**Kick-off: worn third hand for bench work**

Occupational therapy workshops fit out people who have the use of one hand for assembly, repair and writing jobs. They have asked us for a soft extra arm, worn at the waist and driven by air, that holds a thing in front of the wearer. We expect to build 20 a year.

What it must do:
- Grip and lift 1.6 kg, in any pose.
- Reach at least 400 mm in front of the belt.
- Rise and fall through at least 110° in all, and curl from straight through at least 130° across the wearer's front. Both motions are driven both ways.
- Take round things from 10 to 70 mm across.
- Keep hold of its load when the stop button vents the arm's joints.

What it must fit:
- Waists from 830 to 1,000 mm, put on with one hand.
- No more than 700 g on the wearer, air lines not counted.
- The bench air unit, which is a separate project. It gives 0.5 bar, with relief at 0.6 bar. It has one keyed six-way socket for 4 x 2.5 mm tube. Each line can be filled, vented or shut, and one can also draw suction. A Luer lead (ISO 80369-7) fills chambers that are topped up before use.

It works indoors, close to the body. Nothing electrical is worn, and a knock from the arm must not hurt. It is wiped down between users.

Unit cost should stay under €1,200 with labour, and tooling for the whole product under €2,000.

Our shop has laser cutting, sewing, heat sealing, 3D printing, milling, turning and sheet bending. Outside suppliers cover mouldings, castings, rubber, springs, gearmotors, bearings, pneumatics and webbing. Please come back with a layout and the load sums for each joint.

---

**What 1.6 kg asks of a waist**

The load weighs 15.7 N. With the gripper straight ahead it hangs about 0.47 m from the shoulder's axis, which makes 7.4 N m. The moving arm, at an estimated 220 g, adds 0.5. The shoulder must therefore lift about 8 N m, and the belt must pass that moment to the wearer. The arm also works beside a face and hands, so its moving mass has to stay low.

**Cloth chambers or moulded bellows**

Moulded rubber bellows would make neat joints. But a 2 mm rubber wall weighs about 2.2 kg/m², against 0.27 for coated nylon 0.3 mm thick, and each shape needs its own mould. With €2,000 for all tooling and 20 arms a year, I choose TPU-coated nylon, cut flat, folded and heat sealed with 6 mm welds. It wipes clean, and both faces weld. The cost is hand work, and outlines that need a first trial, because flat cloth doesn't fill out exactly as drawn.

**Two joints, with the elbow's axis upright**

One shoulder hinge raises the arm, and one elbow swings it across the front. If the elbow also bent up and down, it would carry 15.7 N × 0.34 m = 5.3 N m whenever the arm was stretched out. With its axis upright, gravity loads it heavily only when the arm is raised or lowered far.

The upper arm turns toward the wearer's left before the elbow begins, so curling to the right brings the gripper back across the working area.

**Lifting at the shoulder**

A strip of 0.8 mm coated cloth is the hinge. It passes through belt and plate as two tongues and is sewn on behind.

The lifting pouch is a fan of four folds under the upper arm. Its creases run from 8 to 84 mm from the hinge and are 60 wide. That gives about 4,100 mm² at a lever of 46 mm. With 95% of it bearing on the arm, 0.5 bar gives 8.9 N m. A pouch ending at 74 mm would give only 6.9.

The tall pouch above presses the arm down. It only helps the arm's own weight, so I accept an estimated 2 N m there. The lifting pouch's folds store about 110 mm of cloth for 75° up, and the tall pouch's fold 59 mm for 50° down.

**Five small folds in the elbow**

The elbow has a tube on each side of a centre layer that doesn't stretch. The fuller tube bends the arm away from itself and presses the other flat, so no return spring is needed.

A single hinge turning 130° would have to open 150 mm of cloth in one pleat, 66 mm from the layer. Five folds of 30° open about 35 mm each and reach 150°. They sit 41 mm apart. Each tube, when full, is 66 deep and 56 high at its narrowest, about 3,200 mm² at 31 mm, which gives 5.0 N m at 0.5 bar and 6.0 at relief pressure.

The upper arm's end is 82 wide. It backs the full outer tube and only the flat depth of the inner one. The inner tube therefore runs on as a tail, which unfolds to 80 mm and bears on the arm's flank.

**Keeping limp cloth out of the load path**

At its waist the upper arm is 77 wide and 35 high. Air at 0.5 bar holds about 2 N m there before the skin folds, and the load asks about 6. A U of 3 mm PET inside it takes the difference. Those 4 N m put at most 14 N/mm² on its two legs, which are 17 mm high or more there, and PET yields at about 55.

A vented elbow tube would also leave the wrist hanging. A bulkhead 22 mm beyond the last fold shuts off the forearm's last 45 mm. That length, the wrist neck and the gripper's frame form one chamber, filled before use behind a check valve. It stays stiff when the joints vent.

**A ring that grips from all sides**

Two jaws would have to be turned to suit the object, and there is no wrist joint to do it. I use an inflated ring with five soft pouches on its inner faces.

The faces stand round a circle of 100 mm. The ring's leaning tops leave about 86 mm, and the air tubes inside leave 88. Full pouches close to about 4 mm. I rate each at 13 cm³ per radian, or 0.65 N m. At the lips, 64 mm below its weld, that is 10 N. Five give 51 N, so 15.7 N needs a friction coefficient of 0.31.

Webbing 15 mm wide round the outside keeps the ring from spreading.

**Spreading the moment over the body**

A 5 mm acetal plate behind the belt is 162 wide and 163 high over its foot. The foot runs 87 mm below the hinge, because the lifting pouch pushes back there, below the belt's edge. A foam pad 8 mm thick lies against the wearer.

The belt is two plies of coated nylon, closed with hook and loop at the right hip, where the wearer sees it. It fits 745 to 1,125 mm. A 38 mm shoulder strap takes weight off the waist. It and the gripper's band are webbing coated with TPU on both faces. Plain webbing would save about 50 g, but would need washing between users. An air cushion round the left hip softens a swing that way.

**Making twenty a year**

Flat pieces are laser cut, or hot cut if they are webbing, and those that need it are creased over a hot form. Pouches are sealed along an outline in folded cloth. Such seams want flat edges and one side left open until the pouch is welded to its neighbours. The elbow's middle lengths are alike, so they share outlines. No stitch goes through a chamber.

Ports, valves, tubes, ties, tapes and the strap adjuster are bought. At this volume that costs less than making them.

**Five air lines**

The lines are shoulder up, shoulder down, elbow left, elbow right and grip. The sixth socket is free for the Luer lead.

In the plug, each joint line passes through a 0.9 mm jet. I estimate that the jets hold the empty arm to about 47° a second at the shoulder and 83° at the elbow, and that a full load rises at about 12°. The plug's plain 2.5 mm bore has almost eight times the area.

The shoulder's ports sit behind the plate, and its tubes run inside the belt to the left hip. The elbow's tubes hang under the last fold. The grip line enters through a sealed eyelet, and four ring tubes link the pouches. Each ring tube runs on through the pouch that feeds it, to 3 mm from that pouch's inlet, so suction can't shut the way.

**Building and mending it**

Harness, arm and gripper are built and leak tested apart. The arm grows outward from its insert, fold by fold, and is then welded between hinge and lifting pouch.

At the wrist, three cable ties hold two tabs in register while their rims are welded. Cutting the ties, parting that weld hot and pulling the grip line out of the plug frees the gripper. The pad is wider at its ends than its sleeve, but it is foam and can be squeezed out for cleaning.

**Check against the brief**

- **1.6 kg in any pose: missed.** The shoulder has 8.9 N m for 8. With the arm fully raised, the elbow needs (5.3 + 0.3 for its own weight) × sin 69° = 5.2 N m and has 5.0. It would hold only from about 0.52 bar, above what the bench unit supplies. I estimate that the curled elbow starts to wrinkle and sag from 0.9 kg, and the wrist from 1.4. The elbow must get thicker tubes and the wrist more width, which makes the arm bulkier. Their sizes have to be worked out, with the added weight counted at the shoulder. With the arm out to the left, the load also twists the shoulder's cloth with up to about 15.7 N × 0.38 m = 6 N m. That and the grip's friction are to be tested.
- **Reach 400 mm: met,** about 470.
- **Rise and fall 110°: to be tested.** The cloth allows 125°, but torque drops as a fold comes taut.
- **Curl 130°: to be tested,** for the same reason. The folds allow 150°.
- **Driven both ways: met.** Each joint has an air chamber on both sides.
- **10 to 70 mm: met in size,** 4 to 86. At 10 mm the pouches are almost full and press less, so the friction test must include a load that thin.
- **Holds when stopped: to be tested.** The frame is behind its check valve and the grip line is shut at the bench, so it depends on leaks.
- **Waist 830 to 1,000 mm: to be checked with the buckle.** The tapes that it replaces give 745 to 1,125.
- **Put on with one hand: to be tested.** The closure is in sight at the right hip, but the strap must also go over the shoulder.
- **Wiped down between users: missed in part.** The coated cloth and webbing wipe clean. The hook and loop tapes need washing, and a plastic buckle that one hand can close and adjust must replace them. The pad's bare ends want closed-cell foam, which isn't specified yet.
- **700 g: to be weighed.** The first budget ran from 420 to 800 g. Summed from the cut blanks, with seams and slack, it comes to about 600. The larger elbow and wrist, buckle and check straps come on top.
- **Six-way socket and Luer lead: met in number.** Five lines and the lead take the six ways, and the valves have the standard's 6% cone. The plug's key and spigot must be matched to the bench unit's socket before it is ordered.
- **Nothing electrical worn: met.**
- **Harmless knocks: missed.** The arm is light and soft, and jets slow its driven moves, but it can reach the wearer and has no stop against that. Check straps must end rise and curl short of the wearer as far as the 110° and 130° allow. Their lengths and anchors have to be worked out on the dummy, and the force of any contact left within those angles measured. If a load slips off, the air in the lifting pouch still throws the arm up, so the strap that ends the rise must catch it short of the face, and that is to be tested too.
- **Cost and tooling: not costed.** Flat-cut cloth, shared outlines and bought fittings serve them. Parts and labour must be priced against €1,200, and sealing dies and hot forms against €2,000, before release.
- **Relief pressure of 0.6 bar: to be tested.** I estimate 3 N/mm in the most loaded weld, against the 6.6 that such a weld bears.

**What comes next**

The model that follows doesn't have the larger elbow and wrist, the buckle or the check straps yet. They, the three steps below and the other open points above hold up its release.

1. Redo the elbow and wrist sums, then hang 1.6 kg on a trial arm.
2. Find the arm's limits and speed on a dummy, before anyone wears it.
3. Choose the closure and try it one-handed.

design.py (build123d, millimetres) builds the pieces and their assembly, and ends with product, the parts list, where each made piece names the folder of its shop programs. Its other words: bodies: what moves as one, the first standing still; joins: how the copies of a body hold; joints: a tree, each at 0 in the pose drawn; cables: drawn only; order: each copy with the way it comes from, and how far; show: about six seconds of the product at work; stands: false if it is held, hung or bolted down; mounted: what a wall, door or bench holds; slings: cloth or cord fast to two bodies; carries: the load of its use; yearly: how many are made in a year; spec: the ratings, loads, sizes and flows of such a product; drives: what moves each axis; tools: tool points with their payload. Part 1 of 2:

FILE: design.py
"""A waist-worn inflatable arm of TPU-coated nylon: harness, shoulder J1, upper arm, elbow J2, forearm and cuff gripper.

The upper arm hangs on a cloth hinge at the belt, between a tall pouch that presses it down and a pouch that lifts it.
The elbow is two pleated tubes, one on each side of a centre layer. The fuller tube opens its folds and bends the arm
away from it. In the gripper, five soft pouches swell toward the middle of an inflated cuff.
"""

import math
from functools import partial
from itertools import accumulate

from build123d import *


# Cloth. Each pouch is cut flat, folded and heat sealed, and takes its shape from the air. It is drawn in that shape,
# with its seams flush and without the slack of folds that are not open
CLOTH, HEAVY = 0.3, 0.8  # 200 denier nylon, coated with TPU on both faces, 270 g/m2; the 720 g/m2 cloth of hinge and tabs
SEAM = 6  # the width of a weld
SPOUT, GLUE = 6, 0.05  # a port is glued into a pouch's filling neck over this length, with this play

# Shoulder. Sizes run from the middle of its hinge: x to the wearer's left, out from the belt, and up
SHOULDER_AT, HINGE_OUT = (124, 34), 2  # the hinge on the belt's front panel, and its distance from the root flap
SHOULDER_UP, SHOULDER_DOWN = 75, 50  # until the upper arm comes to the belt above, and to the plate below
SEAT_SLOPE, HEEL_SLOPE = 7, 38  # the upper arm's faces on which the tall pouch and the lifting pouch bear
SEAT_LENGTH, SEAT_RISE = 68, 30  # beyond the seat the upper arm rises at this angle
HINGE_WIDTH, HINGE_TAIL, HINGE_SLOT = 58, 27, 4  # the hinge passes through belt and plate and is sewn on behind them
TONGUE, TONGUE_ROOT = 19, 3  # its tail is two tongues, so that the plate keeps a bridge between their slots
TONGUE_PITCH = HINGE_WIDTH - TONGUE
TALL_POUCH = (  # height, middle, back, front, half width
    (-16, 13, 2, 58, 23), (-4, 13, -6, 67, 32), (8, 13, -7, 65, 34), (20, 11, -5, 55, 29), (30, 10, -1, 43, 21),
    (39, 7, 6, 33, 11), (47, 5, 13, 26, 5), (54, 4, 18, 21, 1.5))
LIFT_AT, LIFT_FOLDS = -11, 4  # the lifting pouch lies under the upper arm
LIFT_CREASE, LIFT_BELLY = (8, 84, 30), (8, 90, 32)  # its inner and outer edge from the hinge, and its half width
ROOT_SPOUTS = ((13, 12), (-5, -25))  # the necks of the two pouches pass through belt and plate
FLAP_FOOT, FLAP_CORNER = (-45, 23, -88), 14  # the root flap's sides and lower edge, behind the lifting pouch
FLAP_ARCH = ((54, -12), (49, 11), (38, 33), (25, 53), (13, 69), (2, 69), (-13, 50), (-28, 25), (-38, 2))
FLAP_WAIST, FLAP_LEAN, FLAP_CURL_AT, FLAP_CURL, FLAP_STEP = -30, 9, 33, 20, 10  # above the ties it curls forward over the pouch's peak
ROOT_TIES = ((-25, 24, 125), (32, 32, 50))  # place and heading
ROLL_AT, ROLL_LEAN, ROLL_HEIGHT, ROLL_RADII, ROLL_FOOT = (-53, -26), 6, 56, (8, 7, 5), 6

# Upper arm. Each row: its front edge and its back edge (x, out), its top, and its underside at these two edges
UPPER_ARM = ((-37, -3, 38, -3, 5, -9, -9), (-40, 22, 41, 15, 3, -30, -24), (-41, 50, 45, 31, -1, -60, -32),
             (-27, 81, 52, 46, -5, -62, -30), (2, 108, 62, 59, -5, -39, -41))
UPPER_ARM_END, UPPER_ARM_FLARE = (41, 29), (14, 39, 26)  # half width and half height at the elbow; the same so far before it
UPRIGHT_PLEAT = (  # height, middle, back, front, half width
    (-64, -19, 66, 84, 9), (-50, -18, 56, 97, 21), (-33, -16, 55, 104, 25), (-16, -15, 62, 103, 23), (-2, -16, 69, 97, 18),
    (9, -18, 74, 90, 12), (16, -16, 78, 85, 5), (20, -14, 80, 83, 1.5))
PLEAT_SEAM = 28  # its sealed edge points this far to the wearer's left of straight ahead
LINK_SPOUT, LINK_SPOUT_AT = 34, (-8, 24, -48)  # its filling neck hangs behind the elbow
INSERT, INSERT_SPAN = 3, 26  # a U of PET sheet on edge keeps the slim upper arm from kinking
INSERT_LEGS = (  # how far each leg is folded; its upper and lower edge at some distances from the fold
    (69, ((0, 21, -21), (30, 13, -4), (55, 15, -3), (79, 18, 11))),
    (104, ((0, 21, -21), (30, 14, -6), (70, 16, -6), (105, 21, 3), (124, 22, 15))))

# Elbow: its folds, their pitch on the centre layer, each fold's bend as drawn, and its range to each side of straight
ELBOW_FOLDS, ELBOW_PITCH, ELBOW_BEND, ELBOW_RANGE = 5, 41, 30, 30
ELBOW_AT, ELBOW_SAG, ELBOW_ROLL, ELBOW_HEADING = (44, -246, 340), 6, -3, -40  # the first fold
LAYER_HEIGHT, LAYER_LAP, FOLD_RADIUS = 42, 16, 2
# Half a tube's section, as (depth from the centre layer, height). The outer tube is full; the inner one is vented and lies flat
PLAIN = ((-2, 0), (-2, 10), (0, 19), (10, 25), (25, 28), (41, 28), (54, 23), (63, 13), (66, 0))
LIP = ((-2, 0), (-2, 10), (0, 19), (10, 26), (25, 30), (41, 31), (57, 26), (68, 15), (71, 0))
SWELL = ((-2, 0), (-2, 11), (0, 20), (10, 26), (25, 29), (42, 31), (59, 27), (71, 16), (75, 0))
FLANK = ((-2, 0), (-2, 11), (0, 20), (10, 26), (27, 30), (44, 34), (59, 27), (71, 16), (74, 0))
RIDGE = ((-2, 0), (-2, 11), (0, 20), (12, 27), (31, 33), (46, 42), (57, 28), (67, 15), (70, 0))
FALL = ((-2, 0), (-2, 11), (0, 20), (11, 26), (26, 30), (42, 31), (55, 25), (65, 14), (68, 0))
TAPER = ((-2, 0), (-2, 10), (0, 19), (10, 25), (25, 28.5), (41, 29), (55, 24), (64, 13), (67, 0))
OUTER_TUBE = ((-15, PLAIN), (-13, LIP), (-9, SWELL), (-5, FLANK), (0, RIDGE), (4, FALL), (9, TAPER), (15, PLAIN))  # by the angle from the fold
VENTED = ((-2, 0), (-2, 9), (-1, 16), (4, 19), (10, 16), (13, 9), (14, 0))
BUNCHED = ((-2, 0), (-2, 10), (-1, 17), (6, 20), (14, 16), (19, 9), (20, 0))
SHUT = ((-2, 0), (-2, 11), (0, 20), (9, 26), (17, 19), (22, 10), (23, 0))
INNER_TUBE = ((-15, VENTED), (-8, BUNCHED), (0, SHUT), (7, BUNCHED), (15, VENTED))
# A length's end is tucked into the one before. So far past the lap, it narrows to these shares of its depth and height
OUTER_TUCK, INNER_TUCK = (2, 0.3, 0.7), (6, 0.7, 0.8)
INNER_TAIL = (  # the inner tube runs on beside the upper arm: along the arm from its end, middle height, depth, half height
    (-54, 9, 13, 8), (-46, 9, 15, 12), (-32, 8, 16, 13), (-14, 3, 18, 17), (0, 0, 19, 18), (12, 0, 17, 10))
TAIL_LENGTH = 80  # once full, it unfolds so far and bears on the upright pleat
FEED_DROP, FEED_NECK, FEED_AT = 44, 26, (22, -9)  # the two tubes' filling necks hang under the last fold

# Forearm and wrist
FOREARM, FOREARM_END = 67, ((-32, 1.01), (-18, 1.04), (-7, 1.04), (-2, 0.98), (0, 0.9))  # its length; toward its end, its section as a share of the plain one
EAR_AT, EAR_WIDTH, EAR_HEIGHT = 22, 26, 16  # pointed corners of the forearm's margins
BULKHEAD_AT = 22  # from here on the forearm is a beam that stays full
BEAM_SPOUT, WRIST_BORE = 8, 8  # the neck fills that beam by an open spout, through a hole in the wrist
WRIST_OFF, NECK_DROP = 28, 2  # the wrist's middle from the centre layer, and how far the neck sags
NECK, NECK_LIFT, NECK_TURN, NECK_ROLL = 32, 9, 8, 5  # its length, and the angles by which the gripper tips up, turns out and leans back
NECK_FOLDS = (  # along the arm, lean, half width, half height, and how far its upper corner and its outer corner stand out
    (0, 0, 31, 26, 0, 0), (3, 3, 34, 29, 0, 0), (8, 8, 36, 31, 2, 0), (13, 12, 34, 30, 0, 0), (17, 14, 30, 27, 0, 0),
    (21, 14, 30, 27, 5, 3), (25, 13, 29, 26, 13, 9), (29, 10, 25, 23, 6, 4))
NECK_CREASES = (2, 4, 6)
COLLAR, COLLAR_END, COLLAR_AT, COLLAR_LAP = (25, 23), 73, -3, 3  # the cuff's collar, over which the neck is welded
WRIST_TAB, WRIST_EAR = (28, 24), 4.5  # its half sizes, and the radius of its ears
WRIST_EARS_AT = ((31, 22, 35), (-47, 6, 172), (-28, -28, 240))  # place and heading; the last two lie behind the wrist
NECK_SPOUT_LENGTH, NECK_SPOUT_AT = 16, (12, -41, -8)  # cuff and neck are filled behind the wrist

# Gripper
SIDES, BORE = 5, 100  # the cuff's lobes, and the opening between its inner faces
CUFF_SECTIONS = (  # by the angle from a lobe's ridge: (radius, height) from the belly over the top and round
    (0, ((80, 5), (77, 22), (69, 37), (59, 49), (49, 47), (43, 39), (51, 24), (58, 5), (58, -18), (57, -40), (60, -57), (69, -39), (77, -19))),
    (7, ((79.3, 4), (76, 21), (69, 35), (60, 46), (51, 45), (46, 37), (52, 23), (57, 5), (58, -17), (57, -36), (61, -49), (70, -36), (77, -18))),
    (15, ((77, 1), (75, 16), (70, 27), (63, 35), (57, 34), (54, 29), (55, 18), (55, 4), (55, -14), (56, -29), (61, -38), (70, -32), (76, -17))),
    (25, ((71, -2), (69, 11), (66, 19), (61, 24), (56, 24), (52, 20), (50, 13), (49, 1), (49, -12), (53, -25), (59, -32), (67, -28), (71, -16))),
    (36, ((69, -3), (67, 9), (64, 17), (59, 21), (54, 22), (50, 19), (48, 12), (47, 1), (47, -12), (51, -25), (58, -31), (65, -27), (69, -16))))
CUFF_FLAT, CUFF_FLAT_AT = (46, 52), -2  # the inner face on which a gripping pouch is welded
BAND, BAND_WIDTH, BAND_AT, BAND_RADIUS = 1, 15, 12, 40
BAND_SHORT, BAND_END = 20, 2  # beside the neck it stops this angle short of a whole corner, and runs out straight
GRIP_POUCH = (  # height, back and front from the cuff's inner face, half width
    (-47, 38, 46, 3), (-44, 31, 48, 7), (-35, 18, 48, 13), (-22, 4, 47, 19), (-8, -4, 43, 21), (8, -5, 38, 21), (20, -2, 32, 19),
    (27, 3, 25, 13), (34, 7, 20, 7), (41, 11, 15, 2))
GRIP_HINGE, GRIP_STROKE, GRIP_GAP = 20, 35, 0.3  # a pouch swings about its upper weld; its flanks lie on its neighbours'
RING_AT, RING_OFF, RING_RADIUS, RING_SPOUT = 2, 4, 10, 25  # the grip line runs from pouch to pouch inside the cuff
RING_GAP = 3  # a ring tube runs on through a pouch to this gap from its inlet, so that suction can't shut the way
EYELET = 7  # it comes in through a sealed eyelet in the cuff

# Harness
BELT = 1  # two plies of coated 500 denier nylon, 700 g/m2 together
BELT_AT = (-143, -98.5, 340)  # the front panel's lower corner at the right hip
BELT_HEIGHT, BELT_FRONT, BELT_FACET, BELT_KINK = 113, 165, 88, 22
BELT_DROP, BELT_RISE, BELT_STEP = 26, 19, 70  # the upper edge falls toward the left hip; the lower edge is higher at the right, as far as the root
BELT_TAB = (37, 8)  # the corner of the belt that hangs over the plate beside the strap
BELT_RADII = (35, 12, 50, 80)  # right hip, kink, left front, left back
BELT_DEPTH, BELT_BACK, BELT_FLAP, BELT_CORNER = 195, 200, 8, 6  # the outer end closes at the right hip, where the wearer sees it
SWELL_LENGTH, SWELL_DEPTHS = 192, (0, 5, 20, 25, 21, 12, 7, 6, 0)  # the belt's outer ply, at even steps from the root round the hip
SWELL_SHAPE = ((0, 0), (0.15, 0.5), (0.35, 0.9), (0.55, 1), (0.75, 0.7), (0.9, 0.25))  # shares of its height under the seam, and of its depth
SWELL_SEAM, SWELL_EDGE, PUCKER, PUCKER_PITCH = 16, 1.2, 2.5, 12  # its upper seam is gathered
SWELL_SPOUT, SWELL_SPOUT_AT = 40, (3, 25, 4)  # it is filled at its end behind the hip
CLOSURE, CLOSURE_WIDTH, CLOSURE_AT = 1.2, 50, 54  # hook and loop tapes: thickness, width, height on the belt
HOOK_BACK, LOOP_TURN = 32, 45  # the hook tape's length on the back; the loop tape runs this far round the front of the hip
PLATE, PLATE_INSET, PLATE_CORNER, PLATE_EDGE = 5, 3, 4, (5, -9)  # the backing plate's lower edge shows under the belt
PLATE_STITCH, PLATE_PITCH, PLATE_MARGIN = 4, 18, 6  # holes for the stitches of belt, hinge and pocket
PAD, PAD_AT, PAD_SIZE, PAD_CORNER, PAD_WAY = 8, (-11, -20), (124, 68), 10, 9  # behind the root, with ways for its two air lines
POCKET, POCKET_FOOT = (108, 48), 10  # a sleeve round the pad's waist, open at both sides
TIE, TIE_HOLE, TIE_PITCH, TIE_HEAD = (3.6, 1.1), 4, 9, (6, 5, 4)  # cable tie 3.6 wide, 180 N: strap, its holes, their pitch at the root, its head
ROOT_TAIL, WRIST_TAIL = (22, 62), (7, 15)  # a tie's tail, and how it leans
WEBBING, WEBBING_WIDTH = 1.5, 38  # polyester, coated with TPU on both faces, 70 g/m
STRAP_AT, STRAP_LEAN, STRAP_TAIL = (10, 56), 8, 200
STRAP_RISE, STRAP_RADIUS, STRAP_END = 240, 80, 28  # over the shoulder
ADJUSTER, ADJUSTER_BAR, ADJUSTER_SLOT = (46, 32, 3), 4, 40  # tri-glide for 38 mm webbing
TAB_FOOT, HUMP_SLOPE = 24, 60
LOOP_WIDTH, LOOP_FOOT, LOOP_RADIUS, LOOP_AT = 12, 7, 1, (55, 22)  # inside the belt

# Air lines
TUBE, TUBE_BORE = 4, 2.5  # polyurethane tube 4 x 2.5
BARB, BARB_LENGTH, BARB_BORE = 3.2, 3.5, 1.8  # two barbs in a row, for a 2.5 bore
PORT_REACH, PORT_BODY, PORT_HOLE = 10, 5, 6  # a port's barbed end; an elbow port's body; a neck's hole in the harness
VALVE, LUER = (6.5, 14), (4.3, 7.5, 0.06)  # a filling valve's body; its female Luer cone to ISO 80369-7: mouth, depth, taper
LINES, PLUG, PLUG_CIRCLE, COLLET = 6, (34, 22), 22, (9, 4)  # six-way coupling for 4 mm tube: body, its push-in collets
JET = (0.9, 4)  # bore and length of the jets in the plug that slow the joints
PLUG_SPIGOT, PLUG_KEY, PLUG_NUT = (30, 12), (4, 2), (42, 37, 14)  # its spigot, the key on that, and its union nut
DROP_AT, SLACK, SLACK_TURN = (-28, -215, 70), 220, 40  # the lines come down to the bench and lie there in a loop
WORKING, HIGHEST = 0.5, 0.6  # bar: from the regulator, and at the relief valve
GRIP_KG = 1.6  # what the gripper lifts
GRIP_SWEPT, LIFT_BEARS = 13, 0.95  # cm3 per radian on which a gripping pouch is rated; the share of the lifting pouch that bears on the heel


# ---------------------------------------------------------------- features that several pieces share

def neutral(radius, thick):
    """Where in a bent sheet the length is kept."""
    return 0.38 if radius <= thick else 0.43 if radius <= 3 * thick else 0.5


def straights(run, thick, base=0):
    """A run is length, (angle, inside radius), length and so on. For each straight: its start and end in the flat,
    and its frame once folded. The straight numbered base stays flat and starts at x = 0."""
    x, frame, spans = 0, Location(), []
    for length, bend in zip(run[::2], [*run[1::2], None]):
        spans.append((x, x + length, frame))
        if bend:
            angle, radius = bend
            centre = Pos(0, 0, thick + radius if angle > 0 else -radius)
            frame = frame * Pos(length, 0) * centre * Rot(Y=-angle) * centre.inverse()
            x += length + math.radians(abs(angle)) * (radius + neutral(radius, thick) * thick)
    zero, _, first = spans[base]
    return [(start - zero, end - zero, first.inverse() * frame) for start, end, frame in spans]


def folded(flat, thick, run, base=0):
    """A flat pattern, folded along its run."""
    with BuildPart() as part:
        for (start, end, frame), bend in zip(straights(run, thick, base), [*run[1::2], None]):
            with BuildSketch(mode=Mode.PRIVATE) as panel:
                add(flat.moved(Pos(-start, 0)))
                Rectangle(end - start, 1000, align=(Align.MIN, Align.CENTER), mode=Mode.INTERSECT)
            extrude(panel.sketch.moved(frame), thick, dir=Plane(frame).z_dir)
            if bend:
                angle, radius = bend
                cuts = [Face.extrude(edge, (0, 0, thick)).moved(frame) for edge in panel.edges().group_by(Axis.X)[-1]]
                axis = Axis((end - start, 0, thick + radius), (0, -1, 0)) if angle > 0 else Axis((end - start, 0, -radius), (0, 1, 0))
                revolve(cuts, axis.located(frame), abs(angle))
    return part.part


def strip(width, thick, run):
    """Flat pattern, thickness and run of a strip of one width."""
    with BuildSketch() as flat:
        Rectangle(straights(run, thick)[-1][1], width, align=(Align.MIN, Align.CENTER))
    return flat.sketch, thick, run


def sheet(flat, thick):
    with BuildPart() as part:
        extrude(flat, thick, dir=(0, 0, 1))
    return part.part


def between(table, x):
    """The value at x, on straight lines through a table's pairs."""
    (x0, y0), (x1, y1) = next((pair for pair in zip(table, table[1:]) if x <= pair[1][0]), table[-2:])
    return y0 + (y1 - y0) * (x - x0) / (x1 - x0)


def eased(table, steps=2):
    """So many rows for each step of a table, on curves that pass through its numbers and never overshoot them."""
    rates = [[b - a for a, b in zip(*pair)] for pair in zip(table, table[1:])]
    slopes = [rates[0], *([2 * p * q / (p + q) if p * q > 0 else 0 for p, q in zip(*pair)] for pair in zip(rates, rates[1:])), rates[-1]]
    return [*([a + t * t * (3 - 2 * t) * rate + t * (1 - t) * ((1 - t) * p - t * q) for a, rate, p, q in zip(*step)]
              for step in zip(table, rates, slopes, slopes[1:]) for t in (k / steps for k in range(steps))), table[-1]]


def oval(wide, high, full=2, count=16):
    """Points round an oval of these half sizes: full is 2 for an ellipse, and more for a squarer one."""
    turns = [k * math.tau / count for k in range(count)]
    reach = [(abs(math.cos(t)) ** full + abs(math.sin(t)) ** full) ** (-1 / full) for t in turns]
    return [(wide * r * math.cos(t), high * r * math.sin(t)) for t, r in zip(turns, reach)]


def inward(points):
    """At each point of a closed outline, the way into it."""
    ring = [Vector(p) for p in points]
    hand = math.copysign(1, sum(a.cross(b).Z for a, b in zip(ring, ring[1:] + ring[:1])))
    return [Vector(0, 0, hand).cross(after - before).normalized() for before, after in zip(ring[-1:] + ring, ring[1:] + ring[:1])]


def shrunk(points, inset):
    return [tuple(Vector(p) + way * inset)[:2] for p, way in zip(points, inward(points))]


def section(place, points):
    """A smooth outline through points."""
    ring = Edge.make_spline([Vector(p) for p in points], periodic=True, parameters=list(range(len(points) + 1)))
    return Face(Wire([ring])).moved(place)


def closer(rows):
    """Rows (place, outline) with one more between each two: a loft through few and uneven sections bulges."""
    table = [[*plane.origin, *plane.x_dir, *plane.y_dir, *(n for p in points for n in p)] for plane, points in ((Plane(place), points) for place, points in rows)]
    return [(Plane(row[:3], row[3:6], Vector(row[3:6]).cross(Vector(row[6:9]))), list(zip(row[9::2], row[10::2]))) for row in eased(table, min(len(rows) - 1, 2))]


def puffed(rows, inset, creases=(), laps=()):
    """A pouch's body through rows (place, outline), less inset all round. It kinks at the rows numbered in creases.
    At those in laps it fits another pouch; an end that is not among them is shut."""
    breaks = [0, *creases, len(rows) - 1]
    runs = [closer(rows[first:last + 1]) for first, last in zip(breaks, breaks[1:])]
    rows, starts = [runs[0][0], *(row for run in runs for row in run[1:])], [0, *accumulate(len(run) - 1 for run in runs)]
    fitted, faces = [start for start, k in zip(starts, breaks) if k in laps or k - breaks[-1] - 1 in laps], []
    for k, (plane, points) in enumerate(rows):
        near, outline = [rows[n] for n in (k - 1, k + 1) if 0 <= n < len(rows)], []
        for j, (p, way) in enumerate(zip(points, inward(points))):
            steps = [plane.to_local_coords(other.from_local_coords(ring[j])) - Vector(p) for other, ring in near]
            slant = sum(min(math.hypot(1, step.dot(way) / step.Z), 2.5) for step in steps) / len(steps)
            outline.append(Vector(p) + way * inset * (1 if k in fitted else slant))
        faces.append(section(plane.offset(0 if k in fitted or len(near) == 2 else math.copysign(inset, steps[0].Z)).location, outline))
    sides = [Shell.make_loft([face.wire() for face in faces[first:last + 1]]).face() for first, last in zip(starts, starts[1:])]
    return Solid(Shell([faces[0], *sides, faces[-1]]))


def spout(mouth, length, inset):
    """A filling neck that opens at mouth, toward its z."""
    return Solid.make_cylinder((TUBE + GLUE) / 2 + CLOTH - inset, length, Plane(mouth).offset(-length))


def skin(body):
    """The cloth round a chamber: body(0), less the room body(CLOTH)."""
    with BuildPart() as part:
        add(body(0), clean=False)
        add(body(CLOTH), mode=Mode.SUBTRACT, clean=False)
    return part.part


# ---------------------------------------------------------------- where the joints lie
# A fold's frame: x runs on along the arm, y toward the outer tube, and z is the fold's axis.

ALONG = Rot(Y=90) * Rot(Z=90)  # turns z along the arm, and y along the fold's axis
FRONT = Pos(BELT_AT) * Rot(X=90)  # the belt's inner face: x along it, y up, z outward
ROOT = FRONT * Pos(*SHOULDER_AT, BELT)
SHOULDER = ROOT * Pos(0, 0, HEAVY + HINGE_OUT) * Rot(X=-90)
BEFORE = Rot(Z=ELBOW_BEND) * Pos(-ELBOW_PITCH / 2, 0)  # from a fold to the middle of the cell before it
ELBOW = [Pos(ELBOW_AT) * Rot(X=ELBOW_SAG) * Rot(Y=ELBOW_ROLL) * Rot(Z=ELBOW_HEADING - ELBOW_BEND)]
while len(ELBOW) < ELBOW_FOLDS:
    ELBOW.append(ELBOW[-1] * Pos(ELBOW_PITCH, 0) * Rot(Z=-ELBOW_BEND))
LINK = ELBOW[0] * BEFORE * Pos(0, (PLAIN[-1][0] - VENTED[-1][0]) / 2)  # the middle of the upper arm's end
WRIST = ELBOW[-1] * Pos(FOREARM, WRIST_OFF)
NECK_END = Pos(NECK, 0, -NECK_DROP) * Rot(Z=NECK_TURN) * Rot(Y=-NECK_LIFT) * Rot(X=NECK_ROLL)
NECK_MOUTH = WRIST * Pos(2 * HEAVY, 0) * NECK_END
CUFF = NECK_MOUTH * Pos(COLLAR_END, 0, -COLLAR_AT)
# A side of the cuff: the middle of its inner face, with y toward the cuff's middle. The first side faces the wrist.
SIDE_SEATS = [Rot(Z=360 * k / SIDES - 90) * Pos(0, -BORE / 2) for k in range(SIDES)]
FED_SIDE = 2


# ---------------------------------------------------------------- shoulder

TIE_SEATS = [Pos(x, y) * Rot(Z=heading) for x, y, heading in ROOT_TIES]
ROOT_MOUTHS = [Pos(x, HINGE_OUT + HEAVY + BELT + PLATE + 1, z) * Rot(X=-90) for x, z in ROOT_SPOUTS]
ROOT_SPOUT = HEAVY + BELT + PLATE + 3


def root_holes(slot=HINGE_WIDTH, slots=1):
    """What passes through flap, belt and plate: the ties, the pouches' necks and the hinge."""
    with BuildSketch() as holes:
        with Locations([(seat * Pos(end * TIE_PITCH / 2, 0)).position for seat in TIE_SEATS for end in (1, -1)]):
            Circle(TIE_HOLE / 2)
        with Locations(*ROOT_SPOUTS):
            Circle(PORT_HOLE / 2)
        with GridLocations(TONGUE_PITCH, 0, slots, 1):
            SlotCenterToCenter(slot, HINGE_SLOT)
    return holes.sketch


FLAP_RUN = (130, *((FLAP_CURL, HEAVY), FLAP_STEP) * 2, (FLAP_CURL, HEAVY), 3 * FLAP_STEP)
FLAP_START = Rot(Z=90 + FLAP_LEAN) * Pos(FLAP_CURL_AT - FLAP_RUN[0], 0)


def root_flap():
    """Both shoulder pouches are welded on it."""
    left, right, low = FLAP_FOOT
    with BuildSketch() as flat:
        with BuildLine():
            Spline(*FLAP_ARCH)
            Polyline(FLAP_ARCH[-1], (left, FLAP_WAIST), (left, low), (right, low), (right, FLAP_WAIST), (FLAP_ARCH[0][0], FLAP_WAIST), FLAP_ARCH[0])
        make_face()
        fillet(flat.vertices().group_by(Axis.Y)[0] + flat.vertices().group_by(Axis.Y)[1].sort_by(Axis.X)[1:], FLAP_CORNER)
        add(root_holes(), mode=Mode.SUBTRACT)
    return flat.sketch.moved(FLAP_START.inverse()), HEAVY, FLAP_RUN


def shoulder_hinge():
    """From behind the plate, through its slots, onto the upper arm's seat."""
    run = (HINGE_TAIL, (-90, HEAVY), PLATE + BELT + HINGE_OUT - HINGE_BACK, (-SEAT_SLOPE, FOLD_RADIUS), SEAT_LENGTH - 2)
    spans = straights(run, HEAVY, 2)
    with BuildSketch() as flat:
        with Locations((spans[0][0], 0)):
            Rectangle(spans[-1][1] - spans[0][0], HINGE_WIDTH, align=(Align.MIN, Align.CENTER))
        fillet(flat.vertices().group_by(Axis.X)[-1], HINGE_WIDTH / 2 - 4)
        with Locations((-HINGE_OUT, 0)):
            RectangleRounded(2 * HINGE_TAIL, TONGUE_PITCH - TONGUE, TONGUE_ROOT, align=(Align.MAX, Align.CENTER), mode=Mode.SUBTRACT)
    return flat.sketch, HEAVY, run, 2


HINGE_BACK = (FOLD_RADIUS + HEAVY / 2) * math.tan(math.radians(SEAT_SLOPE / 2))
ROOT_FLAP, SHOULDER_HINGE = root_flap(), shoulder_hinge()
# The wearer takes hold of this roll to shift the root on the waist
ROLLED_TAB = strip(ROLL_HEIGHT, HEAVY, (ROLL_FOOT, *(step for radius in ROLL_RADII for step in ((180, radius), 1))))


def make_root_flap():
    return folded(*ROOT_FLAP)


def make_shoulder_hinge():
    return folded(*SHOULDER_HINGE)


def make_rolled_tab():
    return folded(*ROLLED_TAB)


def standing(table, seam, full):
    """The rows of an upright pouch. Its sealed edge stands out in front, turned by seam."""
    rows = []
    for height, middle, back, front, wide in table:
        ring = [Vector(p).rotate(Axis.Z, seam - 90) * (1.12 if k == 0 else 0.97 if k in (1, 15) else 1) for k, p in enumerate(oval(1, 1, full))]
        rows.append((Pos(middle, -(back + front) / 2, height), [(wide * p.X, (front - back) / 2 * p.Y) for p in ring]))
    return rows


TALL_ROWS, PLEAT_ROWS = standing(TALL_POUCH, PLEAT_SEAM, 2), standing(UPRIGHT_PLEAT, PLEAT_SEAM, 2)


def tall_pouch(inset):
    with BuildPart() as body:
        add(puffed(TALL_ROWS, inset))
        split(bisect_by=Plane(Rot(X=SEAT_SLOPE)).offset(HEAVY / 2 + inset))
        split(bisect_by=Plane.XZ.offset(inset - HINGE_OUT))
        add(spout(ROOT_MOUTHS[0], ROOT_SPOUT, inset))
    return body.part


def lift_rows():
    """A fan of folds from the root flap to the upper arm's heel."""
    rows = []
    for k in range(2 * LIFT_FOLDS + 1):
        share, (inner, outer, wide) = k / (2 * LIFT_FOLDS), LIFT_BELLY if k % 2 else LIFT_CREASE
        place = Rot(X=90 - share * (90 - HEEL_SLOPE)) * Pos(LIFT_AT, -(inner + outer) / 2, (share - 1) * HINGE_OUT)
        rows.append((place, oval(wide, (outer - inner) / 2, 3.5)))
    return rows


LIFT_ROWS = lift_rows()
LIFT_SLACK, TALL_SLACK = LIFT_CREASE[1] * math.radians(SHOULDER_UP), SEAT_LENGTH * math.radians(SHOULDER_DOWN)  # the cloth that their folds hold


def lifting_pouch(inset):
    with BuildPart() as body:
        add(puffed(LIFT_ROWS, inset, creases=range(2, 2 * LIFT_FOLDS, 2)))
        add(spout(ROOT_MOUTHS[1], ROOT_SPOUT, inset))
    return body.part


def make_tall_pouch():
    return skin(tall_pouch)


def make_lifting_pouch():
    return skin(lifting_pouch)


def cable_tie(span, grip, tail, lean):
    """As drawn tight round grip, which lies under z = 0; its two legs stand span apart along x."""
    (width, thick), (across, long, high) = TIE, TIE_HEAD
    with BuildPart() as tie:
        with BuildSketch(Plane.XZ):
            with Locations((0, -grip / 2)):
                RectangleRounded(span + thick, grip + 2 * thick, thick)
                Rectangle(span - thick, grip, mode=Mode.SUBTRACT)
            with Locations(Pos(span / 2, high / 2) * Rot(Z=-lean)):
                Rectangle(thick, tail + high / 2, align=(Align.CENTER, Align.MIN))
        extrude(amount=width / 2, both=True)
        with Locations((span / 2, 0, 0)):
            Box(long, across, high, align=(Align.CENTER, Align.CENTER, Align.MIN))
    return tie.part


def make_root_tie():
    return cable_tie(TIE_PITCH, HEAVY + BELT + PLATE, *ROOT_TAIL)


# ---------------------------------------------------------------- upper arm

FROM_LINK = LINK.inverse() * SHOULDER
LINK_MOUTH = Pos(LINK_SPOUT_AT) * Rot(X=180)


def upper_arm_rows():
    rows = []
    for x0, out0, x1, out1, top, front, back in UPPER_ARM:
        across = Vector(x1 - x0, out0 - out1)
        place = FROM_LINK * Pos((x0 + x1) / 2, -(out0 + out1) / 2) * Rot(Z=math.degrees(math.atan2(across.Y, across.X))) * Rot(X=90)
        rows.append((place, [(u * across.length / 2, top + (1 - v) / 2 * (between(((-1, front), (1, back)), u) - top)) for u, v in oval(1, 1, 3.5)]))
    (wide, high), (before, *flare) = UPPER_ARM_END, UPPER_ARM_FLARE
    return [*rows, (Pos(-before, 0, high - flare[1] - 1) * ALONG, oval(*flare, 3)), (ALONG, oval(wide, high, 3))]


UPPER_ARM_ROWS = upper_arm_rows()


def upper_arm(inset):
    """A slim beam. It is sealed flat at the hinge, and an upright pleat turns it toward the wearer's left."""
    seat, heel = (Rot(Z=180 + slope) * Pos(0, off) for slope, off in ((SEAT_SLOPE, HEAVY / 2 + inset), (HEEL_SLOPE, -inset)))
    kink = seat * Pos(SEAT_LENGTH, 0)
    rise = (kink * Rot(Z=-SEAT_SLOPE - SEAT_RISE) * Pos(SEAT_LENGTH, 0)).position
    with BuildPart() as body:
        add(puffed(UPPER_ARM_ROWS, inset, creases=[len(UPPER_ARM)]))
        with BuildSketch(FROM_LINK * ALONG):
            Polygon((seat * Pos(-10, 0)).position, (10, rise.Y), rise, kink.position, align=None)
        extrude(amount=150, both=True, mode=Mode.SUBTRACT)
        add(puffed([(FROM_LINK * place, points) for place, points in PLEAT_ROWS], inset))
        split(bisect_by=Plane(FROM_LINK * Rot(X=HEEL_SLOPE)).offset(inset))
        split(bisect_by=Plane(FROM_LINK * Rot(X=90)).offset(HINGE_OUT + inset))
        add(spout(LINK_MOUTH, LINK_SPOUT, inset))
    return body.part


def make_upper_arm():
    return skin(upper_arm)


def arm_insert():
    """Its base lies on the upper arm's end, behind both elbow tubes, and its legs reach back to the hinge."""
    (first, one), (second, other) = INSERT_LEGS
    run = (one[-1][0], (first, INSERT), INSERT_SPAN, (second, INSERT), other[-1][0])
    spans = straights(run, INSERT, 1)
    stations = [*((spans[0][1] - x, *edges) for x, *edges in reversed(one)), *((spans[2][0] + x, *edges) for x, *edges in other)]
    with BuildSketch() as flat:
        Polygon(*((x, low) for x, _, low in stations), *((x, top) for x, top, _ in reversed(stations)), align=None)
        fillet(flat.vertices().group_by(Axis.X)[0] + flat.vertices().group_by(Axis.X)[-1], INSERT)
    return flat.sketch, INSERT, run, 1


ARM_INSERT = arm_insert()


def make_arm_insert():
    return folded(*ARM_INSERT)


# ---------------------------------------------------------------- elbow and forearm
# Each tube is welded up from like lengths, one to a fold. A length swells out over the end of the one before it, rises
# to the fold's two pointed corners and runs on plain. The last one runs on as the forearm.

OUTER, INNER = (OUTER_TUBE, OUTER_TUCK, 1), (INNER_TUBE, INNER_TUCK, -1)
FEED_MOUTHS = {side: Rot(Z=ELBOW_BEND / 2) * Pos(0, y, -FEED_DROP) * Rot(X=180) for side, y in zip((1, -1), FEED_AT)}


def whole(half, side, deep=1, high=1):
    return [(side * u * (deep if u > 0 else 1), v * high) for u, v in (*half, *((u, -v) for u, v in half[-2:0:-1]))]


def tube_rows(table, tuck, side, first=False, last=False):
    """Sections on planes that fan out from the middle of the elbow's curve."""
    radius, rows = ELBOW_PITCH / 2 / math.tan(math.radians(ELBOW_BEND / 2)), []
    for angle, half in table:
        out = radius / math.cos(math.radians(ELBOW_BEND / 2 - abs(angle)))
        place = Pos(ELBOW_PITCH / 2, -radius) * Rot(Z=ELBOW_BEND / 2 - angle) * Pos(0, out) * ALONG
        rows.append((place, shrunk(whole(half, side), 0 if rows else CLOTH)))
    if not first:
        lap, depth, (past, deep, high) = rows[0][0] * Pos(0, 0, -SEAM), side * half[-1][0], tuck
        edge = min(((lap * Pos(u, 0)).position for u in (side * 3, depth)), key=lambda p: p.X)
        end = Pos(edge.X - past, edge.Y - SEAM - max(depth, 0) * deep) * ALONG
        rows = [(end, whole(half, side, deep, high)), (lap, rows[0][1]), *rows]
    if last:
        rows += [(Pos(FOREARM + x, 0) * ALONG, whole(half, side, min(share, 1), share)) for x, share in FOREARM_END]
    return rows


def tube_length(table, tuck, side, inset, first=False, last=False):
    rows, tucked = tube_rows(table, tuck, side, first, last), () if first else (0, 1, 2)
    lip, ridge = (k + len(tucked[1:]) for k in (1, [angle for angle, _ in table].index(0)))
    creases = [*tucked[1:], *[lip] * (side > 0), ridge, *[len(rows) - 3] * last]
    with BuildPart() as body:
        add(puffed(rows, inset, creases, tucked if last else (*tucked, -1)), clean=False)
        # It lies flat on the centre layer; before the fold, a ply further out
        own, before = Pos(0, side * (CLOTH / 2 + inset)), Rot(Z=ELBOW_BEND) * Pos(0, side * (1.5 * CLOTH + inset))
        corner = Axis(own.position, (1, 0, 0)).intersect(Plane(before * Rot(X=90)))
        with BuildSketch():
            Polygon((before * Pos(-100, 0)).position, corner, (own * Pos(100, 0)).position, (100, -150), (-100, -150), align=None)
        extrude(amount=60, both=True, mode=Mode.SUBTRACT if side > 0 else Mode.INTERSECT, clean=False)
        if last:
            add(spout(FEED_MOUTHS[side], FEED_NECK, inset), clean=False)
    return body.part


def tube(kind, **ends):
    return partial(tube_length, *kind, **ends)


def outer_forearm(inset):
    """Beyond its bulkhead it is a beam with air from the neck, so it carries the wrist when the outer tube is vented."""
    with BuildPart() as body:
        add(tube_length(*OUTER, inset, last=True), clean=False)
        if inset:
            with BuildSketch(Pos(FOREARM, WRIST_OFF) * ALONG):
                Circle(WRIST_BORE / 2)
            extrude(amount=-SEAM, clean=False)
    return body.part


def bulkhead(inset):
    """It shuts the outer tube behind its last fold. Its rim is turned toward the beam, whose air loads the weld in shear."""
    with BuildPart() as body:
        add(tube_length(*OUTER, CLOTH + inset, last=True), clean=False)
        split(bisect_by=Plane.YZ.offset(BULKHEAD_AT + inset))
        split(bisect_by=Plane.YZ.offset(BULKHEAD_AT + SEAM), keep=Keep.BOTTOM)
    return body.part


def first_inner_fold(inset):
    """The upper arm's end backs only the depth of the vented tube, so the full one bears on its flank by a tail."""
    with BuildPart() as body:
        add(puffed([(BEFORE * Pos(x, 0, z) * ALONG, oval(deep, high, 4)) for x, z, deep, high in INNER_TAIL], inset), clean=False)
        split(bisect_by=Plane(BEFORE * Rot(X=90)).offset(SEAM + inset))
        beam = puffed(UPPER_ARM_ROWS, -inset, creases=[len(UPPER_ARM)], laps=(-1,))
        add(beam.moved(ELBOW[0].inverse() * LINK * Pos(inset, 0)), mode=Mode.SUBTRACT, clean=False)
        add(tube_length(*INNER, inset, first=True), clean=False)
    return body.part


def make_first_outer_fold():
    return skin(tube(OUTER, first=True))


def make_outer_fold():
    return skin(tube(OUTER))


def make_outer_forearm():
    return skin(outer_forearm)


def make_bulkhead():
    return skin(bulkhead)


def make_first_inner_fold():
    return skin(first_inner_fold)


def make_inner_fold():
    return skin(tube(INNER))


def make_inner_forearm():
    return skin(tube(INNER, last=True))


# A length of centre layer starts on the outer face of the one before, and bends into line at its fold
LAYER_BACK = (FOLD_RADIUS + CLOTH / 2) * math.tan(math.radians(ELBOW_BEND / 2))
LAYER_START = LAYER_BACK - CLOTH / math.sin(math.radians(ELBOW_BEND))


def centre_layer(length, ears=False):
    behind = ELBOW_PITCH / 2 - CLOTH / math.tan(math.radians(ELBOW_BEND)) - LAYER_BACK
    run = (behind, (ELBOW_BEND, FOLD_RADIUS), length - LAYER_START)
    (start, _, _), (_, end, _) = straights(run, CLOTH, 1)
    with BuildSketch() as flat:
        with Locations((start, 0)):
            Rectangle(end - start, LAYER_HEIGHT, align=(Align.MIN, Align.CENTER))
        if ears:
            with Locations([Pos(EAR_AT, way * LAYER_HEIGHT / 2) * Rot(Z=90 * way) for way in (1, -1)]):
                Polygon((0, -EAR_WIDTH / 2), (EAR_HEIGHT, 0), (0, EAR_WIDTH / 2), align=None)
    return flat.sketch, CLOTH, run, 1


ELBOW_LAYER, FOREARM_LAYER = centre_layer(ELBOW_PITCH / 2 + LAYER_LAP), centre_layer(FOREARM - 3, ears=True)


def make_elbow_layer():
    return folded(*ELBOW_LAYER)


def make_forearm_layer():
    return folded(*FOREARM_LAYER)


# ---------------------------------------------------------------- wrist

WRIST_EARS = [Pos(x, y) * Rot(Z=heading) for x, y, heading in WRIST_EARS_AT]
WRIST_TIE_SPAN = WRIST_EAR + TIE[1] / 2
BEAM_MOUTH = Pos(NECK_END.inverse().position) * Pos(-BEAM_SPOUT, 0) * Rot(Y=-90)
NECK_SPOUT = Pos((NECK_END.inverse() * Pos(NECK_SPOUT_AT)).position) * Rot(X=90)


def wrist_tab():
    """It lies in the crease between forearm and neck; only its tied corners come out. The ties hold the two tabs in
    register, and their rims are welded together."""
    with BuildSketch() as flat:
        RectangleRounded(*(2 * half for half in WRIST_TAB), WRIST_TAB[1] - 6)
        with Locations(WRIST_EARS):
            Rectangle(5 * WRIST_EAR, 2 * WRIST_EAR, align=(Align.MAX, Align.CENTER))
            Circle(WRIST_EAR)
            Circle(TIE_HOLE / 2, mode=Mode.SUBTRACT)
        Circle(WRIST_BORE / 2, mode=Mode.SUBTRACT)
    return flat.sketch, HEAVY


def neck_rows():
    rows = []
    for x, lean, wide, high, upper, outer in NECK_FOLDS:
        corners = {0: outer / 4, 1: outer, 2: outer / 3, 3: upper / 3, 4: upper, 5: upper / 3}
        points = [tuple(Vector(p) + Vector(p).normalized() * corners.get(k, 0))[:2] for k, p in enumerate(oval(wide, high, 2.3))]
        rows.append((NECK_END.inverse() * Pos(x, 0, -NECK_DROP * x / NECK) * Rot(Z=NECK_TURN * x / NECK) * Rot(Y=-lean) * ALONG, points))
    return [*rows, *((Pos(x, 0) * ALONG, shrunk(oval(*COLLAR), -CLOTH)) for x in (0, COLLAR_LAP))]


WRIST_TABS, NECK_ROWS = wrist_tab(), neck_rows()


def wrist_neck(inset):
    """The cuff's end, folded twice on the slant, with a pointed corner at each fold."""
    with BuildPart() as body:
        add(puffed(NECK_ROWS, inset, creases=(*NECK_CREASES, len(NECK_FOLDS)), laps=(-2, -1)), clean=False)
        add(spout(NECK_SPOUT, NECK_SPOUT_LENGTH, inset), clean=False)
        add(spout(BEAM_MOUTH, BEAM_SPOUT + SPOUT, inset), clean=False)
    return body.part


def make_wrist_tab():
    return sheet(*WRIST_TABS)


def make_wrist_tie():
    return cable_tie(WRIST_TIE_SPAN, 2 * HEAVY, *WRIST_TAIL)


def make_wrist_neck():
    return skin(wrist_neck)


# ---------------------------------------------------------------- gripper

SIDE_ANGLE = 360 / SIDES
CUFF_ROWS = [(Rot(Z=angle) * Rot(X=90), points) for angle, points in (*CUFF_SECTIONS, *((SIDE_ANGLE - a, p) for a, p in CUFF_SECTIONS[-2::-1]))]
GRIP_MOUTHS = [Pos(way * RING_SPOUT, RING_OFF, RING_AT) * Rot(Y=90 * way) for way in (1, -1)]
GRIP_PORT = SIDE_SEATS[FED_SIDE] * GRIP_MOUTHS[0] * Rot(Z=-90)


def cuff(inset):
    """One pleated tube, closed to a ring. Each pleat opens as a lobe, blunt above and pointed below."""
    side = puffed(CUFF_ROWS, inset, laps=(0, -1))
    with BuildPart() as body:
        with PolarLocations(0, SIDES):
            add(side, clean=False)
        with Locations([seat * Pos(0, -inset, CUFF_FLAT_AT) for seat in SIDE_SEATS]):
            Box(CUFF_FLAT[0] + 2 * inset, BORE / 8, CUFF_FLAT[1] + 2 * inset, align=(Align.CENTER, Align.MIN, Align.CENTER), mode=Mode.SUBTRACT)
        extrude(section(Pos(-COLLAR_END, 0, COLLAR_AT) * ALONG, shrunk(oval(*COLLAR), inset)), COLLAR_END - BORE / 2 - 8, dir=(1, 0, 0), clean=False)
        with BuildSketch(GRIP_PORT * Pos(0, 0, PORT_BODY / 2) * ALONG):
            Circle(EYELET / 2 + inset)
        extrude(amount=BORE / 2, mode=Mode.SUBTRACT, clean=False)
    return body.part


def make_cuff():
    return skin(cuff)


GRIP_ROWS = [(Pos(0, (back + front) / 2, height), [(u * (1 - 0.3 * v / (front - back)), v) for u, v in oval(wide, (front - back) / 2, 2.3)])
             for height, back, front, wide in GRIP_POUCH]


def grip_pouch(inset):
    """A soft pillow. Its upper corner rises above the cuff's rim, and its lip closes near the lobes' lower points."""
    with BuildPart() as body:
        add(puffed(GRIP_ROWS, inset))
        split(bisect_by=Plane.ZX.offset(inset))
        for way in (1, -1):
            split(bisect_by=Plane(Pos(0, BORE / 2) * Rot(Z=way * SIDE_ANGLE / 2) * Rot(Y=-90 * way)).offset(GRIP_GAP / 2 + inset))
        add([spout(mouth, 2 * SPOUT + 3, inset) for mouth in GRIP_MOUTHS])
    return body.part


def make_grip_pouch():
    return skin(grip_pouch)


# The band runs round the lobes; it ends on each side of the neck
BAND_CENTRE = CUFF_SECTIONS[0][1][0][0] - BAND_RADIUS
BAND_SIDE = 2 * BAND_CENTRE * math.sin(math.pi / SIDES)
BAND_CORNER = (-SIDE_ANGLE, BAND_RADIUS)
BAND_LAST = (BAND_SHORT - SIDE_ANGLE, BAND_RADIUS)
GRIPPER_BAND = strip(BAND_WIDTH, BAND, (BAND_END, BAND_LAST, *(BAND_SIDE, BAND_CORNER) * (SIDES - 2), BAND_SIDE, BAND_LAST, BAND_END))
BAND_START = Rot(Z=180 + SIDE_ANGLE / 2) * Pos(BAND_CENTRE, 0, BAND_AT) * Rot(Z=BAND_SHORT - SIDE_ANGLE / 2) * Pos(BAND_RADIUS, -BAND_END) * ALONG


def make_gripper_band():
    return folded(*GRIPPER_BAND)


# ---------------------------------------------------------------- harness

def belt_run():
    """From the inner end at the back, round the right hip, the front, the left hip and the back again, to the outer end at the right hip."""
    hip, kink, left, back = BELT_RADII
    run = (BELT_BACK, (-90, hip), BELT_DEPTH - 2 * hip, (-90, hip), BELT_FRONT, (-BELT_KINK, kink), BELT_FACET, (BELT_KINK - 90, left))
    side, over = straights((*run, 0), BELT, 2)[-1][2].position, BELT + 2 * CLOSURE
    return (*run, BELT_DEPTH + over + side.Z - back, (-90, back), side.X - back, (-90, hip + over), BELT_FLAP)


BELT_RUN = belt_run()
BELT_PANELS = straights(BELT_RUN, BELT, 2)
BACK, FACET, HIP_SIDE = (FRONT * BELT_PANELS[k][2] * Pos(0, 0, BELT) for k in (0, 3, 4))
BELT_START, BELT_END = BELT_PANELS[0][0], BELT_PANELS[-1][1]
FALL_FROM, FALL_TO, _ = BELT_PANELS[3]
BELT_LOW = BELT_HEIGHT - BELT_DROP
UPPER_EDGE = ((BELT_START, BELT_LOW), (BELT_PANELS[0][1], BELT_HEIGHT), (FALL_FROM, BELT_HEIGHT), (FALL_TO, BELT_LOW), (BELT_END, BELT_LOW))
LOWER_EDGE = ((BELT_STEP, 0), (FALL_FROM + 20, 0), (FALL_TO, -BELT_RISE), (BELT_END, -BELT_RISE))


def belt_flat():
    tab, tab_low = BELT_TAB
    with BuildSketch() as flat:
        Polygon((BELT_START, BELT_RISE), (1, BELT_RISE), (1, tab_low), (tab, tab_low), (tab, BELT_RISE), (BELT_STEP, BELT_RISE),
                *LOWER_EDGE, *reversed(UPPER_EDGE), align=None)
        fillet([v for v in flat.vertices() if min(abs(v.X - x) for x in (BELT_START, BELT_END)) < 0.1 or abs(v.Y - tab_low) < 0.1], BELT_CORNER)
        add(root_holes().moved(Pos(SHOULDER_AT)), mode=Mode.SUBTRACT)
    return flat.sketch


def plate_flat():
    """It spreads the arm's moment over the waist. Stitches hold its upper edge, the hinge and the pad's pocket."""
    left, right, top = PLATE_INSET, BELT_FRONT, BELT_HEIGHT - PLATE_INSET
    (x, y), (a, b, low) = SHOULDER_AT, FLAP_FOOT
    with BuildSketch() as flat:
        Polygon((left, PLATE_EDGE[0]), (x + a + 1, PLATE_EDGE[1]), (x + a + 1, y + low + 1), (x + b - 1, y + low + 1), (x + b - 1, PLATE_INSET),
                (right, PLATE_INSET), (right, top), (left, top), align=None)
        fillet([v for v in flat.vertices() if v.Y > y + low + 2], PLATE_CORNER)
        fillet(flat.vertices().group_by(Axis.Y)[0], FLAP_CORNER)
        add(root_holes(TONGUE, 2).moved(Pos(SHOULDER_AT)), mode=Mode.SUBTRACT)
        with Locations((BELT_FRONT / 2, top - PLATE_MARGIN)), GridLocations(PLATE_PITCH, 0, 9, 1):
            Circle(PLATE_STITCH / 2, mode=Mode.SUBTRACT)
        with Locations((x, y - HINGE_TAIL + PLATE_MARGIN)), GridLocations(TONGUE_PITCH, 0, 2, 1):
            with GridLocations(PLATE_PITCH / 2, PLATE_PITCH / 2, 2, 2, align=(Align.CENTER, Align.MIN)):
                Circle(PLATE_STITCH / 2, mode=Mode.SUBTRACT)
        with Locations(Vector(SHOULDER_AT) + Vector(PAD_AT)), GridLocations(PLATE_PITCH, POCKET[0] + POCKET_FOOT + 2, 3, 2):
            Circle(PLATE_STITCH / 2, mode=Mode.SUBTRACT)
    return flat.sketch


def pad_flat():
    """Its waist lies in the pocket, and its wider ends keep it there; x runs up the plate."""
    with BuildSketch() as flat:
        RectangleRounded(*PAD_SIZE, PAD_CORNER)
        with GridLocations(POCKET[0] + PAD_SIZE[0], 0, 2, 1):
            RectangleRounded(PAD_SIZE[0], POCKET[1], 0.5, mode=Mode.SUBTRACT)
        with Locations([(up - PAD_AT[1], x - PAD_AT[0] + PAD_SIZE[1] / 2) for x, up in ROOT_SPOUTS]):
            SlotCenterToCenter(PAD_SIZE[1], PAD_WAY, rotation=90, mode=Mode.SUBTRACT)
    return flat.sketch

BELT_PANEL = belt_flat(), BELT, BELT_RUN, 2
BACKING_PLATE = plate_flat(), PLATE
BELT_PAD = pad_flat(), PAD
POCKET_SIDE = (POCKET_FOOT, (90, CLOTH), PAD - 3 * CLOTH, (-90, CLOTH))
PAD_POCKET = strip(POCKET[1], CLOTH, (*POCKET_SIDE, POCKET[0] - 2 * CLOTH, *reversed(POCKET_SIDE)))


def make_belt():
    return folded(*BELT_PANEL)


def make_backing_plate():
    return sheet(*BACKING_PLATE)


def make_belt_pad():
    return sheet(*BELT_PAD)


def make_pad_pocket():
    return folded(*PAD_POCKET)


def on_belt(x):
    """The belt's outer face, x along its flat pattern, as seen from its left side."""
    k = max(n for n, (start, _, _) in enumerate(BELT_PANELS) if start <= x)
    (start, end, frame), (angle, radius) = BELT_PANELS[k], BELT_RUN[2 * k + 1]
    turn = angle * max(x - end, 0) / (BELT_PANELS[k + 1][0] - end)
    return HIP_SIDE.inverse() * FRONT * frame * Pos(min(x, end) - start, 0, -radius) * Rot(Y=-turn) * Pos(0, 0, radius + BELT)


def swell_rows():
    """Across the outer ply, from its lower seam to its gathered upper one, as (height, depth)."""
    rows = []
    for k, (depth,) in enumerate(eased([[depth] for depth in SWELL_DEPTHS], 2 * SWELL_LENGTH // PUCKER_PITCH // (len(SWELL_DEPTHS) - 1))):
        x, pucker = FALL_FROM + k * PUCKER_PITCH / 2, PUCKER * (k % 2)
        low, top = between(LOWER_EDGE, x), between(UPPER_EDGE, x)
        face = [(low + up * (top - SWELL_SEAM - low), out * depth) for up, out in SWELL_SHAPE]
        face += [(top - SWELL_SEAM * (1 - share), pucker * (1 + 2 * share) / 3) for share in (0, 0.5, 1)]
        rows.append((on_belt(x) * ALONG, [(up, out + SWELL_EDGE) for up, out in face]))
    return rows


SWELL_ROWS = swell_rows()
SWELL_MOUTH = Pos((on_belt(FALL_FROM + SWELL_LENGTH) * Pos(SWELL_SPOUT_AT)).position) * Rot(Y=90)


def belt_swell(inset):
    """The belt's inflated length, over its whole height from the root round the left hip."""
    faces = []
    with BuildPart() as body:
        for k, (place, face) in enumerate(SWELL_ROWS):
            (low, _), (top, _) = face[0], face[-1]
            points = [Vector(min(max(up, low + inset), top - inset), out - inset) for up, out in face]
            with BuildSketch(mode=Mode.PRIVATE) as across:
                with BuildLine():
                    add(Edge.make_spline(points, parameters=list(range(len(points)))))
                    Polyline(points[-1], (top - inset, inset), (low + inset, inset), points[0])
                make_face()
            faces.append(across.face().moved(place * Pos(0, 0, inset * ((k == 0) - (k == len(SWELL_ROWS) - 1)))))
        for k in range(0, len(faces) - 1, 2):
            loft(faces[k:k + 3], clean=False)
        add(spout(SWELL_MOUTH, SWELL_SPOUT, inset), clean=False)
    return body.part


def make_belt_swell():
    return skin(belt_swell)


# The loop tape lies on the belt's inner end, and the hook tape under its outer end. With 60 mm of them engaged the
# girth runs from 745 to 1125
HIP = BELT_RADII[0] + BELT
LOOP_TAPE = strip(CLOSURE_WIDTH, CLOSURE, (BELT_BACK - BELT_CORNER, (-90, HIP), BELT_RUN[2], (-LOOP_TURN, HIP), 2))
HOOK_TAPE = strip(CLOSURE_WIDTH, CLOSURE, (HOOK_BACK, (-90, HIP + CLOSURE), BELT_FLAP - 2))


def make_loop_tape():
    return folded(*LOOP_TAPE)


def make_hook_tape():
    return folded(*HOOK_TAPE)


def hump(rise, top, thick, hollow, crest):
    """The run of a strip that climbs over something: the four bends and the three straights between them."""
    slope = math.radians(HUMP_SLOPE)
    climb = (rise - (hollow + crest + thick) * (1 - math.cos(slope))) / math.sin(slope)
    length = top + 2 * ((hollow + crest + thick) * math.sin(slope) + climb * math.cos(slope))
    return ((HUMP_SLOPE, hollow), climb, (-HUMP_SLOPE, crest), top, (-HUMP_SLOPE, crest), climb, (HUMP_SLOPE, hollow)), length


# The tab is sewn down on both sides of the adjuster's middle bar; the strap lies on the tab, and the outer bars pinch it there.
BAR_TOP = 2 * WEBBING + ADJUSTER[2]
TAB_HUMP, HUMP = hump(BAR_TOP, ADJUSTER_BAR + 1, WEBBING, 3 * WEBBING, 2 * WEBBING)
STRAP_HUMP, _ = hump(BAR_TOP, ADJUSTER_BAR + 1, WEBBING, 2 * WEBBING, 3 * WEBBING)
OVER_SHOULDER = BELT_DEPTH + BELT - 2 * STRAP_RADIUS  # it ends on the inside of the belt's back, clear of the tapes
ADJUSTER_TAB = strip(WEBBING_WIDTH, WEBBING, (TAB_FOOT, *TAB_HUMP, TAB_FOOT))
SHOULDER_STRAP = strip(WEBBING_WIDTH, WEBBING, (STRAP_TAIL, *STRAP_HUMP, STRAP_RISE, (-90, STRAP_RADIUS), OVER_SHOULDER,
                                                (-90, STRAP_RADIUS), STRAP_RISE + HUMP / 2 + STRAP_END))
STRAP = FRONT * Pos(*STRAP_AT, BELT) * Rot(Z=90 - STRAP_LEAN)
LOOP_HUMP, LOOP = hump(TUBE + 0.6, 2 * TUBE + 1, CLOTH, LOOP_RADIUS, LOOP_RADIUS)
TUBE_LOOP = strip(LOOP_WIDTH, CLOTH, (LOOP_FOOT, *LOOP_HUMP, LOOP_FOOT))


def make_adjuster_tab():
    return folded(*ADJUSTER_TAB)


def make_shoulder_strap():
    return folded(*SHOULDER_STRAP)


def make_tube_loop():
    return folded(*TUBE_LOOP)


def make_adjuster():
    width, length, thick = ADJUSTER
    slot = (length - 3 * ADJUSTER_BAR) / 2
    with BuildPart() as frame:
        with BuildSketch():
            RectangleRounded(length, width, 3)
            with GridLocations(slot + ADJUSTER_BAR, 0, 2, 1):
                RectangleRounded(slot, ADJUSTER_SLOT, 0.8, mode=Mode.SUBTRACT)
        extrude(amount=thick)
        fillet(frame.edges().group_by(Axis.Z)[-1], 0.6)
    return frame.part


# ---------------------------------------------------------------- air fittings

def barb(length):
    """Half the section of a solid stem along x that ends in two barbs for a 2.5 bore."""
    first, second, stem = length - BARB_LENGTH, length - 2 * BARB_LENGTH, TUBE_BORE / 2 + 0.1
    with BuildSketch() as section:
        Polygon((0, 0), (length, 0), (length, TUBE_BORE / 2), (first, BARB / 2), (first, stem), (second, BARB / 2), (second, stem), (0, stem), align=None)
    return section.sketch


def make_straight_port():
    """Its stem is glued in a pouch's neck, under z = 0, and its barbs point along z."""
    with BuildPart() as port:
        Cylinder(TUBE / 2, SPOUT, align=(Align.CENTER, Align.CENTER, Align.MAX))
        chamfer(port.edges().group_by(Axis.Z)[0], 0.4)
        revolve(barb(PORT_REACH).moved(Rot(Y=-90)), Axis.Z)
        Hole(BARB_BORE / 2)
    return port.part


def make_elbow_port():
    """The same with a round body, whose barbs point along x."""
    middle = PORT_BODY / 2
    with BuildPart() as port:
        Cylinder(TUBE / 2, SPOUT, align=(Align.CENTER, Align.CENTER, Align.MAX))
        chamfer(port.edges().group_by(Axis.Z)[0], 0.4)
        Cylinder(middle, PORT_BODY, align=(Align.CENTER, Align.CENTER, Align.MIN))
        revolve(barb(PORT_REACH).moved(Pos(0, 0, middle)), Axis((0, 0, middle), (1, 0, 0)))
        with Locations((0, 0, middle + 1.2)):
            Cylinder(TUBE_BORE / 2, SPOUT + PORT_BODY, align=(Align.CENTER, Align.CENTER, Align.MAX), mode=Mode.SUBTRACT)
        with BuildSketch(Plane.YZ):
            with Locations((0, middle)):
                Circle(BARB_BORE / 2)
        extrude(amount=PORT_REACH, mode=Mode.SUBTRACT)
    return port.part


def make_filling_valve():
    """A check valve, glued in like a port. A Luer tip pushes its poppet open, to fill or to empty, and it shuts as the
    tip is drawn out."""
    (diameter, length), (mouth, depth, taper) = VALVE, LUER
    hanging = (Align.CENTER, Align.CENTER, Align.MAX)
    with BuildPart() as valve:
        Cylinder(TUBE / 2, SPOUT, align=hanging)
        chamfer(valve.edges().group_by(Axis.Z)[0], 0.4)
        Cylinder(diameter / 2, length, align=(Align.CENTER, Align.CENTER, Align.MIN))
        Cylinder(BARB_BORE / 2, SPOUT, align=hanging, mode=Mode.SUBTRACT)
        with Locations((0, 0, length)):
            Cone((mouth - taper * depth) / 2, mouth / 2, depth, align=hanging, mode=Mode.SUBTRACT)
    return valve.part
